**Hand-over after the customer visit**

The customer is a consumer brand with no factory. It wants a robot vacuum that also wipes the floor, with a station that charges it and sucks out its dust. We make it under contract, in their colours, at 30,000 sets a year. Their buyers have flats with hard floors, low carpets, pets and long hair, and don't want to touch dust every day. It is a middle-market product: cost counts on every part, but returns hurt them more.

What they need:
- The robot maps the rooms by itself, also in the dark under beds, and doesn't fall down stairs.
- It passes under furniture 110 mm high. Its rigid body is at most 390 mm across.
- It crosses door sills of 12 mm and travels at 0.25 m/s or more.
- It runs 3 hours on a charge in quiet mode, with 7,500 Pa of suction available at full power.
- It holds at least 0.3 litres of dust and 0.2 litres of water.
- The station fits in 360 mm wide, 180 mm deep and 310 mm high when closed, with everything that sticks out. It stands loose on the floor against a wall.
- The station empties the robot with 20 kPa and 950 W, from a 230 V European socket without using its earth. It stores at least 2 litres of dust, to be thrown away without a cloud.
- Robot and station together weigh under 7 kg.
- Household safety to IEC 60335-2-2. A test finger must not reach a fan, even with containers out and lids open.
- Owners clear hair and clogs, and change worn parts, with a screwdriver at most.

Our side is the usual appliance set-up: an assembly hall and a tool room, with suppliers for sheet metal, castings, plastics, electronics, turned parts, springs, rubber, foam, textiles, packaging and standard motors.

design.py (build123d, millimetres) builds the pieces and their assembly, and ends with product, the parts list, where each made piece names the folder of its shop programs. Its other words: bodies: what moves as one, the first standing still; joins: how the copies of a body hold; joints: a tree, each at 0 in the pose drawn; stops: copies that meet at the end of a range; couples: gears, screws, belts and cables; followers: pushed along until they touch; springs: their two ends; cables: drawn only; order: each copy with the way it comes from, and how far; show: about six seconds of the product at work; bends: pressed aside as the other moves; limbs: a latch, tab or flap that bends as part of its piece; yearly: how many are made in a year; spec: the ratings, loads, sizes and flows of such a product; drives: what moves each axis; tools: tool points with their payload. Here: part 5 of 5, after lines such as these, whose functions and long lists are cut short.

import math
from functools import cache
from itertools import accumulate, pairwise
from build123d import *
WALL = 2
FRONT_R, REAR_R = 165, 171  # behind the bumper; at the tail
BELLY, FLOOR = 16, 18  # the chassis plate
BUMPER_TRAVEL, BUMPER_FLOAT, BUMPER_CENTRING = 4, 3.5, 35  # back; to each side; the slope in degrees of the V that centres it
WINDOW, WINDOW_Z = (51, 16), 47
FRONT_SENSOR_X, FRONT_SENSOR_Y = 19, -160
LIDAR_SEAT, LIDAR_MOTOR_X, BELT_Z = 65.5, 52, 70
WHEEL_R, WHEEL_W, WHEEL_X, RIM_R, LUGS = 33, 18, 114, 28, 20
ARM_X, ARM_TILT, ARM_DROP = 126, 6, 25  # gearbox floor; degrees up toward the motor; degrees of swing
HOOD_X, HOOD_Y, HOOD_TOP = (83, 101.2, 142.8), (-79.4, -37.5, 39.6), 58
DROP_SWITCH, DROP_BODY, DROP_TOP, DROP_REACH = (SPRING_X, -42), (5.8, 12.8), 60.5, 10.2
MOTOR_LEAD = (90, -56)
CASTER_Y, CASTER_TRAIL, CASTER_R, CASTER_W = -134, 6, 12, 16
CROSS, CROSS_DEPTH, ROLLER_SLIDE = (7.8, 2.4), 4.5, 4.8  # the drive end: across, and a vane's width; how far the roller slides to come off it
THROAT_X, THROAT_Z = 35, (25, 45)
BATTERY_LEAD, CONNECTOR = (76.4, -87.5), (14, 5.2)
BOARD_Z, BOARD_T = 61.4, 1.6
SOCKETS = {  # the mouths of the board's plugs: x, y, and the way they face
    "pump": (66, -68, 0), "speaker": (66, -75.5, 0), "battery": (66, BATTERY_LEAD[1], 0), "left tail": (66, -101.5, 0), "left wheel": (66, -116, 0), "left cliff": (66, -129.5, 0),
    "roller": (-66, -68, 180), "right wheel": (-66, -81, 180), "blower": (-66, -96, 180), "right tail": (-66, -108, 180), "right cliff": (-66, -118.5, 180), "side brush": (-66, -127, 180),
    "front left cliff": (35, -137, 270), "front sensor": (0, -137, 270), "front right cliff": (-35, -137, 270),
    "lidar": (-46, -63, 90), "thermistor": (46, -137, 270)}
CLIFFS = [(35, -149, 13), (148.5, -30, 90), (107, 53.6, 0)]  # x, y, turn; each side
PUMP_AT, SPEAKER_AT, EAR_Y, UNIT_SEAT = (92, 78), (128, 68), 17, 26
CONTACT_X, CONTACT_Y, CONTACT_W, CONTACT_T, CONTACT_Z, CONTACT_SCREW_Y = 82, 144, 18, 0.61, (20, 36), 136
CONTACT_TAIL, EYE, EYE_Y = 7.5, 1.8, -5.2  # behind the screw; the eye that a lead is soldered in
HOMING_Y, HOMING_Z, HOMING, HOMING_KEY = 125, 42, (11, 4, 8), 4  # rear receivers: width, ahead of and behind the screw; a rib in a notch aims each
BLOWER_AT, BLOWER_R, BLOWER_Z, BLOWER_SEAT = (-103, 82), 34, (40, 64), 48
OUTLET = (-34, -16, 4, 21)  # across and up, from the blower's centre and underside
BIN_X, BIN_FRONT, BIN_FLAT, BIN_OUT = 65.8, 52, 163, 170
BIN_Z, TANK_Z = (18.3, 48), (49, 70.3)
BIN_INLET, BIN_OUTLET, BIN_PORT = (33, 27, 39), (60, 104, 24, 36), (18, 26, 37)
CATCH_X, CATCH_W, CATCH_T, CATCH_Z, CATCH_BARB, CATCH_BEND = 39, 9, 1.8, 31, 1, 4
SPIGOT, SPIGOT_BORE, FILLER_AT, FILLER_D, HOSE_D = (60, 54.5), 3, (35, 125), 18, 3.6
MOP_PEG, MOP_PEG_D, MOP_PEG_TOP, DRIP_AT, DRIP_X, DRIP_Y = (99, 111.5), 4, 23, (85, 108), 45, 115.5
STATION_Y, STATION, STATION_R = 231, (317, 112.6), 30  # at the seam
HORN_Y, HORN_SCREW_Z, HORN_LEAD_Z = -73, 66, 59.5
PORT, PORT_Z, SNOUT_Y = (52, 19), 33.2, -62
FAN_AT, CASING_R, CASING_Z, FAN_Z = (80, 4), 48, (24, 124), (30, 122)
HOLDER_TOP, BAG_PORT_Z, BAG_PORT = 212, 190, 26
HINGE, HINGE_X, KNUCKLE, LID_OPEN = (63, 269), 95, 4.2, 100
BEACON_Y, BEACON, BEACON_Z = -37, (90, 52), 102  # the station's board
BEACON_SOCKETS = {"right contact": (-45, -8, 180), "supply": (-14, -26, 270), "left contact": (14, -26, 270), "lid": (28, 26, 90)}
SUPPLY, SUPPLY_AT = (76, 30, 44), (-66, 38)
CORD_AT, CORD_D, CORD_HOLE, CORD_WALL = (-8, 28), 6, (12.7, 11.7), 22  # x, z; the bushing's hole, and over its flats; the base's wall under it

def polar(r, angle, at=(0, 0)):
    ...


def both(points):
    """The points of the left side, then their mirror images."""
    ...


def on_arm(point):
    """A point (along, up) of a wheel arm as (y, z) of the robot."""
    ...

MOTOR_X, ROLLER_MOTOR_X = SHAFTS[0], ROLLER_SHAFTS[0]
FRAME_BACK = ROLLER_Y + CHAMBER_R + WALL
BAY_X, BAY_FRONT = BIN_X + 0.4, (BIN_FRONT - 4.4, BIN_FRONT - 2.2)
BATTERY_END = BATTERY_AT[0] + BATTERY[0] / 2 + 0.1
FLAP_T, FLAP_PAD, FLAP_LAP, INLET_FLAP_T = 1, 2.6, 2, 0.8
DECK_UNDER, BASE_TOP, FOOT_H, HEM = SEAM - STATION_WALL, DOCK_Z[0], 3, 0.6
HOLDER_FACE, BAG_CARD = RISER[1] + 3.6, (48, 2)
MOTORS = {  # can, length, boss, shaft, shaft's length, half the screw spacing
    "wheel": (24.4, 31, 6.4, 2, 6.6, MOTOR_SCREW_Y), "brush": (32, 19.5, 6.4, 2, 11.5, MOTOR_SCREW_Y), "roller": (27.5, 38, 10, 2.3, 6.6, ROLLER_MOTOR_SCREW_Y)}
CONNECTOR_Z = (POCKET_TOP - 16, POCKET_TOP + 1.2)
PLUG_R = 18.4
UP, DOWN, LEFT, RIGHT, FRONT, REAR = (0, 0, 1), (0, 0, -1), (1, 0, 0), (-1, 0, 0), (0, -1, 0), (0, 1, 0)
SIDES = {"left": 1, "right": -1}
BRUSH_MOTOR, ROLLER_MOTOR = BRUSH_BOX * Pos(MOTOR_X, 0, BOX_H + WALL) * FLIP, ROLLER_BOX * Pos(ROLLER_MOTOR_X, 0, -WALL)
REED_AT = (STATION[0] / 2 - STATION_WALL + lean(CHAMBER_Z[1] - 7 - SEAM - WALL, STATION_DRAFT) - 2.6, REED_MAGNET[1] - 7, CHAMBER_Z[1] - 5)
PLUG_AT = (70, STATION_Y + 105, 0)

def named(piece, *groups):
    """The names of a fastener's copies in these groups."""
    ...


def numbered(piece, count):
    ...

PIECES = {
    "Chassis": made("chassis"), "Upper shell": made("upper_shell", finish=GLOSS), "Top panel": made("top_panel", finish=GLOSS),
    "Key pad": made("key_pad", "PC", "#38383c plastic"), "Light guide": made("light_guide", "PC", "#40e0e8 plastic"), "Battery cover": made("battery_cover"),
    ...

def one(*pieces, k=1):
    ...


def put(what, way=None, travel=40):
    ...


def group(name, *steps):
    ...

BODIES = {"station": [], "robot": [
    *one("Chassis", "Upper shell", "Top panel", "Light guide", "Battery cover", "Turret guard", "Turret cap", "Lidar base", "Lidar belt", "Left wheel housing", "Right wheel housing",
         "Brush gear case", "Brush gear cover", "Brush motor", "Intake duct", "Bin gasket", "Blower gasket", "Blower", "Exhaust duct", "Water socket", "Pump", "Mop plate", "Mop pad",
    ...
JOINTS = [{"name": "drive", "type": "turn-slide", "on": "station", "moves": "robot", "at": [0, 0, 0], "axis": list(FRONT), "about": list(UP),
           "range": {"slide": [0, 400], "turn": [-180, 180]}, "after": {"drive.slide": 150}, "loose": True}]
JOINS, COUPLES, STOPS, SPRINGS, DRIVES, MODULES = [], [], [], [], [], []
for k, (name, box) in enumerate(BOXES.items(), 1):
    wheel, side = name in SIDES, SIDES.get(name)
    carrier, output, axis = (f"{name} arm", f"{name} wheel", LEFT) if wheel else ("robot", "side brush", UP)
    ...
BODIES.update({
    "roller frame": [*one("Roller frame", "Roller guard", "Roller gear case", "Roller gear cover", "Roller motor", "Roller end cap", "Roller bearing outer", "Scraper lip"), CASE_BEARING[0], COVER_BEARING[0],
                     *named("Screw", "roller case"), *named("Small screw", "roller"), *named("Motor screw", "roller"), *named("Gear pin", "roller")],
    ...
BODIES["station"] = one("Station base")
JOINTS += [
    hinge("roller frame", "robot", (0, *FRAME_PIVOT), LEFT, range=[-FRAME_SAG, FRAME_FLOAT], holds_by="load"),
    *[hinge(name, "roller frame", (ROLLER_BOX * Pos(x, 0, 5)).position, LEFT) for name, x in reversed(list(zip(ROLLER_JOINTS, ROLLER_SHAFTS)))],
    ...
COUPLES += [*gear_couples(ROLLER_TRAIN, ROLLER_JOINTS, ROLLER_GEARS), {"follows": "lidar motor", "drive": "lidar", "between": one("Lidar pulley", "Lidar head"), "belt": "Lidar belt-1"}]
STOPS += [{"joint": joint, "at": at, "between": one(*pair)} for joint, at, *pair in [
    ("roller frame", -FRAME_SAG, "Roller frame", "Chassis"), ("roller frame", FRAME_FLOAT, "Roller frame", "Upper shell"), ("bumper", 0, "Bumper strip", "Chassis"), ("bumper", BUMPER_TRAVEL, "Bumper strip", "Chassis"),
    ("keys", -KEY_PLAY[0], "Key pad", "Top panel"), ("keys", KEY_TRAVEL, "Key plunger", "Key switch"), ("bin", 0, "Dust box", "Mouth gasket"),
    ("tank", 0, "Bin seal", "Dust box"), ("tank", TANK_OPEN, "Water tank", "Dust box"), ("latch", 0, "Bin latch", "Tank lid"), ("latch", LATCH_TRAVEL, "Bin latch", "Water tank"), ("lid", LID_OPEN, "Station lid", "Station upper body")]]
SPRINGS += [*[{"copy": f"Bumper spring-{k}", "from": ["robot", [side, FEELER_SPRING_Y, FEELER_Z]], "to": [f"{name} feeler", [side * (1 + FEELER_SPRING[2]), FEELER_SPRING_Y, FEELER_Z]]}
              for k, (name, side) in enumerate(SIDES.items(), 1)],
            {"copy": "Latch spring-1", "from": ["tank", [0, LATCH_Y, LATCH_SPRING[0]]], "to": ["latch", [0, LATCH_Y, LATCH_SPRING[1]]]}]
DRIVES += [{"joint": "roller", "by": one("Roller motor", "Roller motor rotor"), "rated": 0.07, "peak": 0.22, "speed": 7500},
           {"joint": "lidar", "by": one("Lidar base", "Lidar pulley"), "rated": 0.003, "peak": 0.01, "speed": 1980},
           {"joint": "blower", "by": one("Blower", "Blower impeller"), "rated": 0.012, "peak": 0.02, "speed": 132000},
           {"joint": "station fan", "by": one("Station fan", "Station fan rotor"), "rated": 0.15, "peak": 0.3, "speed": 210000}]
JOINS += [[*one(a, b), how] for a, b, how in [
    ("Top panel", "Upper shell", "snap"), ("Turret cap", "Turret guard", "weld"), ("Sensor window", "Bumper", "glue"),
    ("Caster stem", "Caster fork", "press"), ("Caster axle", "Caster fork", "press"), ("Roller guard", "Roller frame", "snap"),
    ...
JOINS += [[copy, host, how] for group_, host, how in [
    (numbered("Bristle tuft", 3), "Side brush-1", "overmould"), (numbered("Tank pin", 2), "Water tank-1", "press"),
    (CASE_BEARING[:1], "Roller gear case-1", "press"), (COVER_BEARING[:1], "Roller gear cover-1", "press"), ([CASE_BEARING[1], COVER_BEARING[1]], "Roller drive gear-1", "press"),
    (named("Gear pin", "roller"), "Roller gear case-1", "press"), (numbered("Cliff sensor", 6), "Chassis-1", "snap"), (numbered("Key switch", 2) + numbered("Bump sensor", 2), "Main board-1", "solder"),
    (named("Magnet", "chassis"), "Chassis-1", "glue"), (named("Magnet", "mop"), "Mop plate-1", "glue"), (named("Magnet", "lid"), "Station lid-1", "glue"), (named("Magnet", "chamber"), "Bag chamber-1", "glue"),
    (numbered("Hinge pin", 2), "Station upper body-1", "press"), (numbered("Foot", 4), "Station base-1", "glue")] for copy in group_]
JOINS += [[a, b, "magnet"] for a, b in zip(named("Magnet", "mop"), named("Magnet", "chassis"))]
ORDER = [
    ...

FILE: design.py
    group("robot", put("Chassis"), put(named("Magnet", "chassis"), DOWN), put("Battery pad", DOWN, 60), put("Battery connector", UP), put(numbered("Cliff sensor", 6), UP, 60), put("@caster", DOWN, 50), put("Caster keeper", DOWN), put(named("Screw", "caster keeper"), DOWN),
          put(numbered("Charging plate", 2), UP), put(named("Screw", "plates"), UP), put(numbered("Homing sensor", 2), UP), put(named("Screw", "homing"), UP),
          put(one("Pump", "Speaker"), UP, 60), put("@intake", UP, 60), put(named("Screw", "units"), UP, 60), put("Water socket", UP),
          put("@left module", UP, 80), put("@right module", UP, 80), put(named("Screw", "housings"), DOWN), put("@brush gearbox", UP, 60), put(named("Screw", "brush box"), DOWN),
          put("@roller unit", UP, 80), put(numbered("Pivot cap", 2), UP, 60), put(named("Screw", "pivot caps"), DOWN),
          put(named("Screw", "mouth"), UP), {"put": ["@roller"], "path": [[ROLLER_SLIDE, 0, 0], [0, 0, -50]]}, put("@guard", DOWN),
          put("@blower", UP, 50), put(named("Screw", "blower"), UP), put(numbered("Bumper arm", 2), UP), put(numbered("Bumper spring", 2), UP), put("@board", UP), put(named("Screw", "board"), UP),
          put("@bin", REAR, 130),  # it goes in last, and its latch rides under the shell's deck
          put("Upper shell", UP, 70), put(named("Screw", "shell"), DOWN, 70), put("@lidar", UP), put("@turret", UP), put(named("Long screw", "lidar"), UP),
          put(one("Key pad", "Light guide"), UP), put("Top panel", UP), put("@bumper", FRONT, 180), put("Bumper strip", DOWN), put(named("Small screw", "strip"), DOWN),
          put("Battery", DOWN, 60), put("Battery cover", DOWN), put(named("Screw", "battery cover"), DOWN), put("@side brush", DOWN), put(named("Screw", "side brush"), DOWN),
          put("@mop", DOWN)),
    put("@robot", FRONT, 60)]


def cable(d, colours, body, *points):
    """One lead for each colour, side by side through the points; the name of a body among them holds for those that follow."""
    stops, leads, across = [], [[] for _ in colours], None
    for point in points:
        if isinstance(point, str):
            body = point
        else:
            stops.append((body, Vector(point)))
    for k, (on, at) in enumerate(stops):
        way = sum(((b[1] - a[1]).normalized() for a, b in pairwise(stops[max(k - 1, 0):k + 2])), Vector()).normalized()
        across = (way.cross(Vector(UP if abs(way.Z) < 0.9 else REAR)) if across is None else across - way * way.dot(across)).normalized()
        for n, lead in enumerate(leads):
            lead.append([on, list(at + across * d * (n - (len(leads) - 1) / 2)), list(way)])
    return [{"d": d, "finish": colour if colour == "clear" else f"{colour} rubber", "through": lead} for colour, lead in zip(colours, leads)]


def from_board(socket, d, colours, *points):
    x, y, angle = SOCKETS[socket]
    return cable(d, colours, "robot", *[(*polar(out, angle, (x, y)), BOARD_Z + BOARD_T + d / 2 + 0.2) for out in (-2, 3)], *points)


def in_station(d, colours, *points):
    return cable(d, colours, "station", *[(x, y + STATION_Y, z) for x, y, z in points])


def from_beacon(socket, d, colours, *points):
    x, z, angle = BEACON_SOCKETS[socket]
    return in_station(d, colours, *[(u, BEACON_Y - d / 2 - 0.2, BEACON_Z + v) for u, v in (polar(out, angle, (x, z)) for out in (-2, 3))], *points)


def flank(side, z, out=0):
    """The way round the outside of a wheel housing."""
    return [(side * x, y, h) for x, y, h in [(112, -82, 66 + out), (128, -82.5, 64 + out), (143, -73, 62 + out), (147 + out, -57, z + 6), (148 + out, -40, z)]]


MOTOR_PLUG = (ARM_X - WALL - MOTORS["wheel"][1] - 4, on_arm((MOTOR_X, 13.6))[0], on_arm((MOTOR_X, 13.6))[1])
ROLLER_PLUG = tuple((ROLLER_MOTOR * Pos(0, -10, -MOTORS["roller"][1] - 2)).position)
BRUSH_PLUG = tuple((BRUSH_MOTOR * Pos(-MOTORS["brush"][0] / 2 - 2, 0, 3.5 - MOTORS["brush"][1])).position)
CLIFF_TOP, NTC_LEAD = FLOOR + 11, (BATTERY_LEAD[0], BATTERY_LEAD[1] - 5)
DROP_PLUG = (DROP_SWITCH[0], DROP_SWITCH[1] + DROP_BODY[1] / 2 + 3, DROP_TOP - 1)
PLATE_EYE, HOMING_PLUG = (CONTACT_X, CONTACT_SCREW_Y + EYE_Y, CONTACT_Z[1] + CONTACT_T), (CONTACT_X, HOMING_Y + 5, HOMING_Z + 8)

# Rails of the robot
#   14.8 V, 1.3 A in quiet running, 4.4 A at full suction, 9.2 A with every drive at its limit: battery, by a 12 A fuse and the main switch, to the four bridges, the blower and the 5 V converter
#   24 V, 1.1 A: from the plates to the charger (1 A to 16.8 V, with the pack's thermistor) and to the 5 V converter. Switched off, the robot draws under 0.1 mA
#   5 V, 2 A: converter on the main board, to lidar, pump, amplifier and the 3.3 V regulator
#   3.3 V, 0.3 A: controller, mapping module, gyro, encoders, cliff, front and bump sensors
# Loads and inputs, by the socket of their cable
#   left wheel, right wheel: bridge DRV8870 (held to 1.5 A), encoder and drop switch on the controller's inputs
#   roller: bridge DRV8870 (held to 3 A) and PTC 1.5 A; side brush: the same (0.6 A, PTC 0.2 A); the controller reads all four currents, and stops a jammed motor
#   blower: 14.8 V, 2.7 A, its own driver takes a speed signal; left tail, right tail: a charging plate and a homing receiver each
#   lidar: 5 V, serial line and motor switch; pump: low-side switch; speaker: amplifier; cliff sensors and front sensor: analogue inputs
#   either key, a cliff or a dropped wheel makes the controller switch all bridges off; there is no emergency stop
# Rails of the station
#   230 V, 4.2 A: cord, through its bushing, to the fuse of the supply; its relay switches the fan
#   24 V, 2 A: supply to the station board, which switches the contact leaves, works the relay through the lid switch
REAR_CLIFF_LEAD = [(157, -5, 36), (161, 24, 30), (148, 46, 34), (126, 50, 34), (112, 52, 35), (*CLIFFS[2][:2], CLIFF_TOP)]  # each side
LEFT_TAIL = [(79, -94, 68), (80, -60, 69), (80, 20, 68), (76, 70, 66)]
RIGHT_TAIL = [(-92, -97, 70), *flank(-1, 47, 5.5), (-158, -5, 42), (-161, 24, 36), (-154, 60, 33), (-140, 88, 35), (-116, 111, 37)]
POWER, MAINS = ["red", "black"], ["brown", "blue"]
SIGNAL, SENSOR, ENCODER = ["white", "black"], ["red", "white", "black"], ["blue", "orange", "grey", "white"]
HARNESS = [
    from_board("battery", 1.8, POWER, (74.3, BATTERY_LEAD[1], 62), (*BATTERY_LEAD, CONNECTOR_Z[1])),
    from_board("thermistor", 0.8, SIGNAL, (58, -143, 66), (72, -134, 66), (76.4, -110, 61), (*NTC_LEAD, 60), (*NTC_LEAD, CONNECTOR_Z[1])),
    cable(0.8, SIGNAL, "robot", (*NTC_LEAD, CONNECTOR_Z[0]), (76.4, -94, 30), (76.4, -94, 20), (BATTERY_END - 1, -92, 17)),
    cable(1.8, POWER, "robot", (*BATTERY_LEAD, CONNECTOR_Z[0]), *[(BATTERY_LEAD[0], y, z) for y, z in ((-90, 28), (-88.5, 19), (-82.5, 16), (-77, 19), (-75.5, 27))], (BATTERY_END - 1, -76, 42)),
    from_board("left wheel", 0.9, POWER + ENCODER, (82, -105, 66), (89, -82, 68), (90, -66, 67), (*MOTOR_LEAD, HOOD_TOP - 1), "left arm", MOTOR_PLUG),
    from_board("right wheel", 0.9, POWER + ENCODER, (-82, -79, 67), (-90, -66, 67), (-MOTOR_LEAD[0], MOTOR_LEAD[1], HOOD_TOP - 1), "right arm", (-MOTOR_PLUG[0], *MOTOR_PLUG[1:])),
    from_board("left wheel", 0.9, SIGNAL, (86, -106, 66), (108, -72, 66), (122, -45, 64), (128, -30, 60.5), (133.5, -29, 59.6), DROP_PLUG),
    from_board("right wheel", 0.9, SIGNAL, (-86, -82, 69), (-106, -70, 67), (-122, -45, 64), (-128, -30, 60.5), (-133.5, -29, 59.6), both([DROP_PLUG])[1]),
    from_board("roller", 1.3, POWER, (-76, -60, 62), (-68, -44, 50), (-46, -34, 44), "roller frame", (-36, -24, 46), ROLLER_PLUG),
    from_board("side brush", 1, POWER, (-78, -124, 63), (-80, -121, 54), (-72, -119, 51), BRUSH_PLUG),
    from_board("lidar", 0.9, [*SENSOR, "blue"], (-46, -52, 60), (-44, -46, 52), (-25, -48, 48), (-7, -53, 49), (0, -54, 56), (0, -53.5, LIDAR_SEAT - 4.5)),
    from_board("front sensor", 0.8, [*SENSOR, "yellow", "blue"], (2, -146, 60), (8, -143, 50), (5, -145, WINDOW_Z), "bumper", (0, -151, WINDOW_Z), (0, FRONT_SENSOR_Y + 4, WINDOW_Z)),
    *[from_board(f"front {name} cliff", 0.8, SENSOR, (side * 35, -147, 60), (side * 35, -149, 45), (side * CLIFFS[0][0], CLIFFS[0][1], CLIFF_TOP)) for name, side in SIDES.items()],
    *[from_board(f"{name} cliff", 0.8, SENSOR, (side * 92, -104, 68), *flank(side, 42), (side * CLIFFS[1][0], CLIFFS[1][1], CLIFF_TOP)) for name, side in SIDES.items()],
    *[from_board(f"{name} cliff", 0.8, SENSOR, (side * 92, -104, 68), *flank(side, 42), *[(side * x, y, z) for x, y, z in REAR_CLIFF_LEAD]) for name, side in SIDES.items()],
    from_board("blower", 1.2, [*POWER, "yellow"], (-92, -90, 70), *flank(-1, 54, 3), (-157, -5, 54), (-161, 24, 58), (-148, 50, 67), (-136, 74, 68), (BLOWER_AT[0] - 20, BLOWER_AT[1], BLOWER_Z[1] + 3)),
    from_board("right tail", 1.6, ["black"], *RIGHT_TAIL, (-104, 121, 41), (-96, 133, 42), (-87, 133.5, 39.5), both([PLATE_EYE])[1]),
    from_board("right tail", 0.8, SENSOR, *RIGHT_TAIL, (-104, 121, 44), (-96, 133, 50), (-87, 133, 55), both([HOMING_PLUG])[1]),
    from_board("left tail", 1.6, ["red"], *LEFT_TAIL, (74, 118, 48), (74, 128, 41), (78, 131, 39), PLATE_EYE),
    from_board("left tail", 0.8, SENSOR, *LEFT_TAIL, (78, 116, 60), (81, 127, 57), HOMING_PLUG),
    from_board("pump", 1, POWER, (75, -62, 65), (77, -20, 65), (86, 40, 66), (91, 66, 65), (*PUMP_AT, UNIT_SEAT + 32)),
    from_board("speaker", 0.9, SIGNAL, (79, -68, 65), (84, -40, 65), (94, 20, 64), (108, 48, 60), (121, 62, 58), (SPEAKER_AT[0] - 3, SPEAKER_AT[1], UNIT_SEAT + 26)),
    # water tubes: tank to pump, pump to the mop's trough
    cable(HOSE_D, ["clear"], "robot", (SPIGOT[0], BAY_FRONT[0] - 3, SPIGOT[1]), (SPIGOT[0], 39, SPIGOT[1]), (72.5, 27, 54), (85, 38, 46), (85, 52, 34), (PUMP_AT[0] - 7, PUMP_AT[1] - 17, UNIT_SEAT + 7)),
    cable(HOSE_D, ["clear"], "robot", (PUMP_AT[0] - 7, PUMP_AT[1] + 17, UNIT_SEAT + 7), (PUMP_AT[0] - 7, 98, UNIT_SEAT + 7), (*DRIP_AT, 22), (*DRIP_AT, BELLY - 4)),
    in_station(CORD_D, ["black"], (SUPPLY_AT[0] + SUPPLY[0] / 2, 27, CORD_AT[1]), (-14, 33, CORD_AT[1]), *[(CORD_AT[0], y, CORD_AT[1]) for y in (47, 50, 61, 66)], (-4, 88, 20), (12, 104, 8), (34, 106, 10),
               (PLUG_AT[0] - 16, 105, PLUG_R)),
    in_station(2.2, MAINS, (SUPPLY_AT[0] + SUPPLY[0] / 2, SUPPLY_AT[1], 46), (-12, 34, 45), (4, 28, 34), (20, 23, 20), (38, 9, 18.5), (FAN_AT[0] - 30, FAN_AT[1], 27), (FAN_AT[0] - 31, FAN_AT[1], 36), (FAN_AT[0] - 33, FAN_AT[1], FAN_Z[0] + 16)),
    from_beacon("supply", 1.3, ["red", "black", "yellow"], (-16, -32, 63), (-24, -5, 60), (-42, 20, 68), (-50, 33, 66), (-52, SUPPLY_AT[1], BASE_TOP + SUPPLY[2])),
    from_beacon("right contact", 1.6, ["black"], (-62, -37, 84), (-76, -36, 68), (-CONTACT_X, -44, HORN_LEAD_Z), (-CONTACT_X, -58, HORN_LEAD_Z), (-CONTACT_X, HORN_Y, HORN_LEAD_Z)),
    from_beacon("left contact", 1.6, ["red"], (24, -40, 62), *[(x, y, HORN_LEAD_Z) for x, y in ((50, -43.5), (68, -44), (76, -44.1), (79.5, -45.6), (81, -49), (CONTACT_X, -60))], (CONTACT_X, HORN_Y, HORN_LEAD_Z)),
    from_beacon("lid", 0.9, SIGNAL, (34, -39, 137), (55, -41, 138), (105, -38, 138), (132, -22, 138), (149, -10, 137.5), (153.6, -6, 139.5), (154.3, -5, 147), (154.5, -5, 175), (REED_AT[0] + 1.3, REED_AT[1], REED_AT[2] - 2))]


def running(distance, turn_angle, seconds, caster=0):
    """The joints after the robot has gone so far and turned so far, with all its tools at work for so long."""
    rolled, swung = math.degrees(distance / WHEEL_R), turn_angle * WHEEL_X / WHEEL_R
    return {"drive.slide": distance, "drive.turn": turn_angle, "left wheel": rolled - swung, "right wheel": rolled + swung, "caster": caster, "caster roller": math.degrees(distance / CASTER_R),
            "side brush": 360 * seconds, "roller": 720 * seconds, "lidar": 540 * seconds, "blower": 1080 * seconds}


INLET_FLAP_ROOT, EMPTYING_FLAP_ROOT = BIN_INLET[2] + 1, BIN_PORT[2] + 1.5
FLOWS = [{"of": "air", "bar": 0.075, "in": [0, FRAME_BACK - 3, sum(THROAT_Z) / 2], "out": [BLOWER_AT[0] - 45, BLOWER_AT[1] + sum(OUTLET[:2]) / 2, BLOWER_Z[0] + 12], "open": {"inlet flap": 60}},
         {"of": "air", "bar": 0.2, "in": [0, BIN_FLAT - 6, PORT_Z - 2], "out": [HOLDER_FACE + 15, STATION_Y, BAG_PORT_Z], "open": {"emptying flap": 60}}]

product = {
    "name": "Robot vacuum and mop with dust station",
    "yearly": 30000,
    "pieces": PIECES,
    "bodies": BODIES,
    "joins": JOINS,
    "joints": JOINTS,
    "stops": STOPS,
    "couples": COUPLES,
    "followers": [{"joint": f"{name} feeler", "between": [f"Bumper arm-{k}", "Bumper-1"], "toward": -1} for k, name in enumerate(SIDES, 1)],
    "bends": [*[[f"Drop lever-{k}", f"{name.title()} wheel arm-1"] for k, name in enumerate(SIDES, 1)], one("Inlet boot", "Roller frame")],
    "limbs": [{"name": "inlet flap", "of": "Inlet flap-1", "box": [[-40, 20, -3], [40, INLET_FLAP_ROOT, 1]], "at": [0, BIN_FRONT + WALL + INLET_FLAP_T, INLET_FLAP_ROOT], "axis": list(LEFT), "range": [0, 60]},
              {"name": "emptying flap", "of": "Emptying flap-1", "box": [[-25, 20, -3], [25, EMPTYING_FLAP_ROOT, 1]], "at": [0, BIN_FLAT + FLAP_T, EMPTYING_FLAP_ROOT], "axis": list(LEFT), "range": [0, 60]},
              {"name": "catch", "of": "Water tank-1", "box": [[CATCH_X - CATCH_W, BIN_FLAT - 1, 20], [CATCH_X + CATCH_W, REAR_R, TANK_Z[0] - 0.5]], "at": [CATCH_X, BIN_FLAT + 0.1 + CATCH_T / 2, TANK_Z[0] - 0.5],
               "axis": list(LEFT), "range": [0, CATCH_BEND]}],
    "springs": SPRINGS,
    "drives": DRIVES,
    "tools": [{"on": "Dust box-1", "at": [0, 105, 40], "payload_kg": 0.4}],
    "cables": [lead for leads in HARNESS for lead in leads],
    "order": ORDER,
    "show": [{"move": running(300, 0, 2), "seconds": 2}, {"move": {"bumper": BUMPER_TRAVEL}, "seconds": 0.2}, {"move": {**running(300, 70, 3, 90), "bumper": 0}, "seconds": 1},
             {"move": running(300, 0, 4, 270), "seconds": 1}, {"move": running(0, 0, 5, 180), "seconds": 1.5}, {"move": {"station fan": 1440}, "light": True, "seconds": 0.7}, {"move": {"lid": LID_OPEN}, "seconds": 1}],
    "spec": {"grams": 6100, "volts": 230, "watts": 950, "run_hours": 3, "flows": FLOWS}}
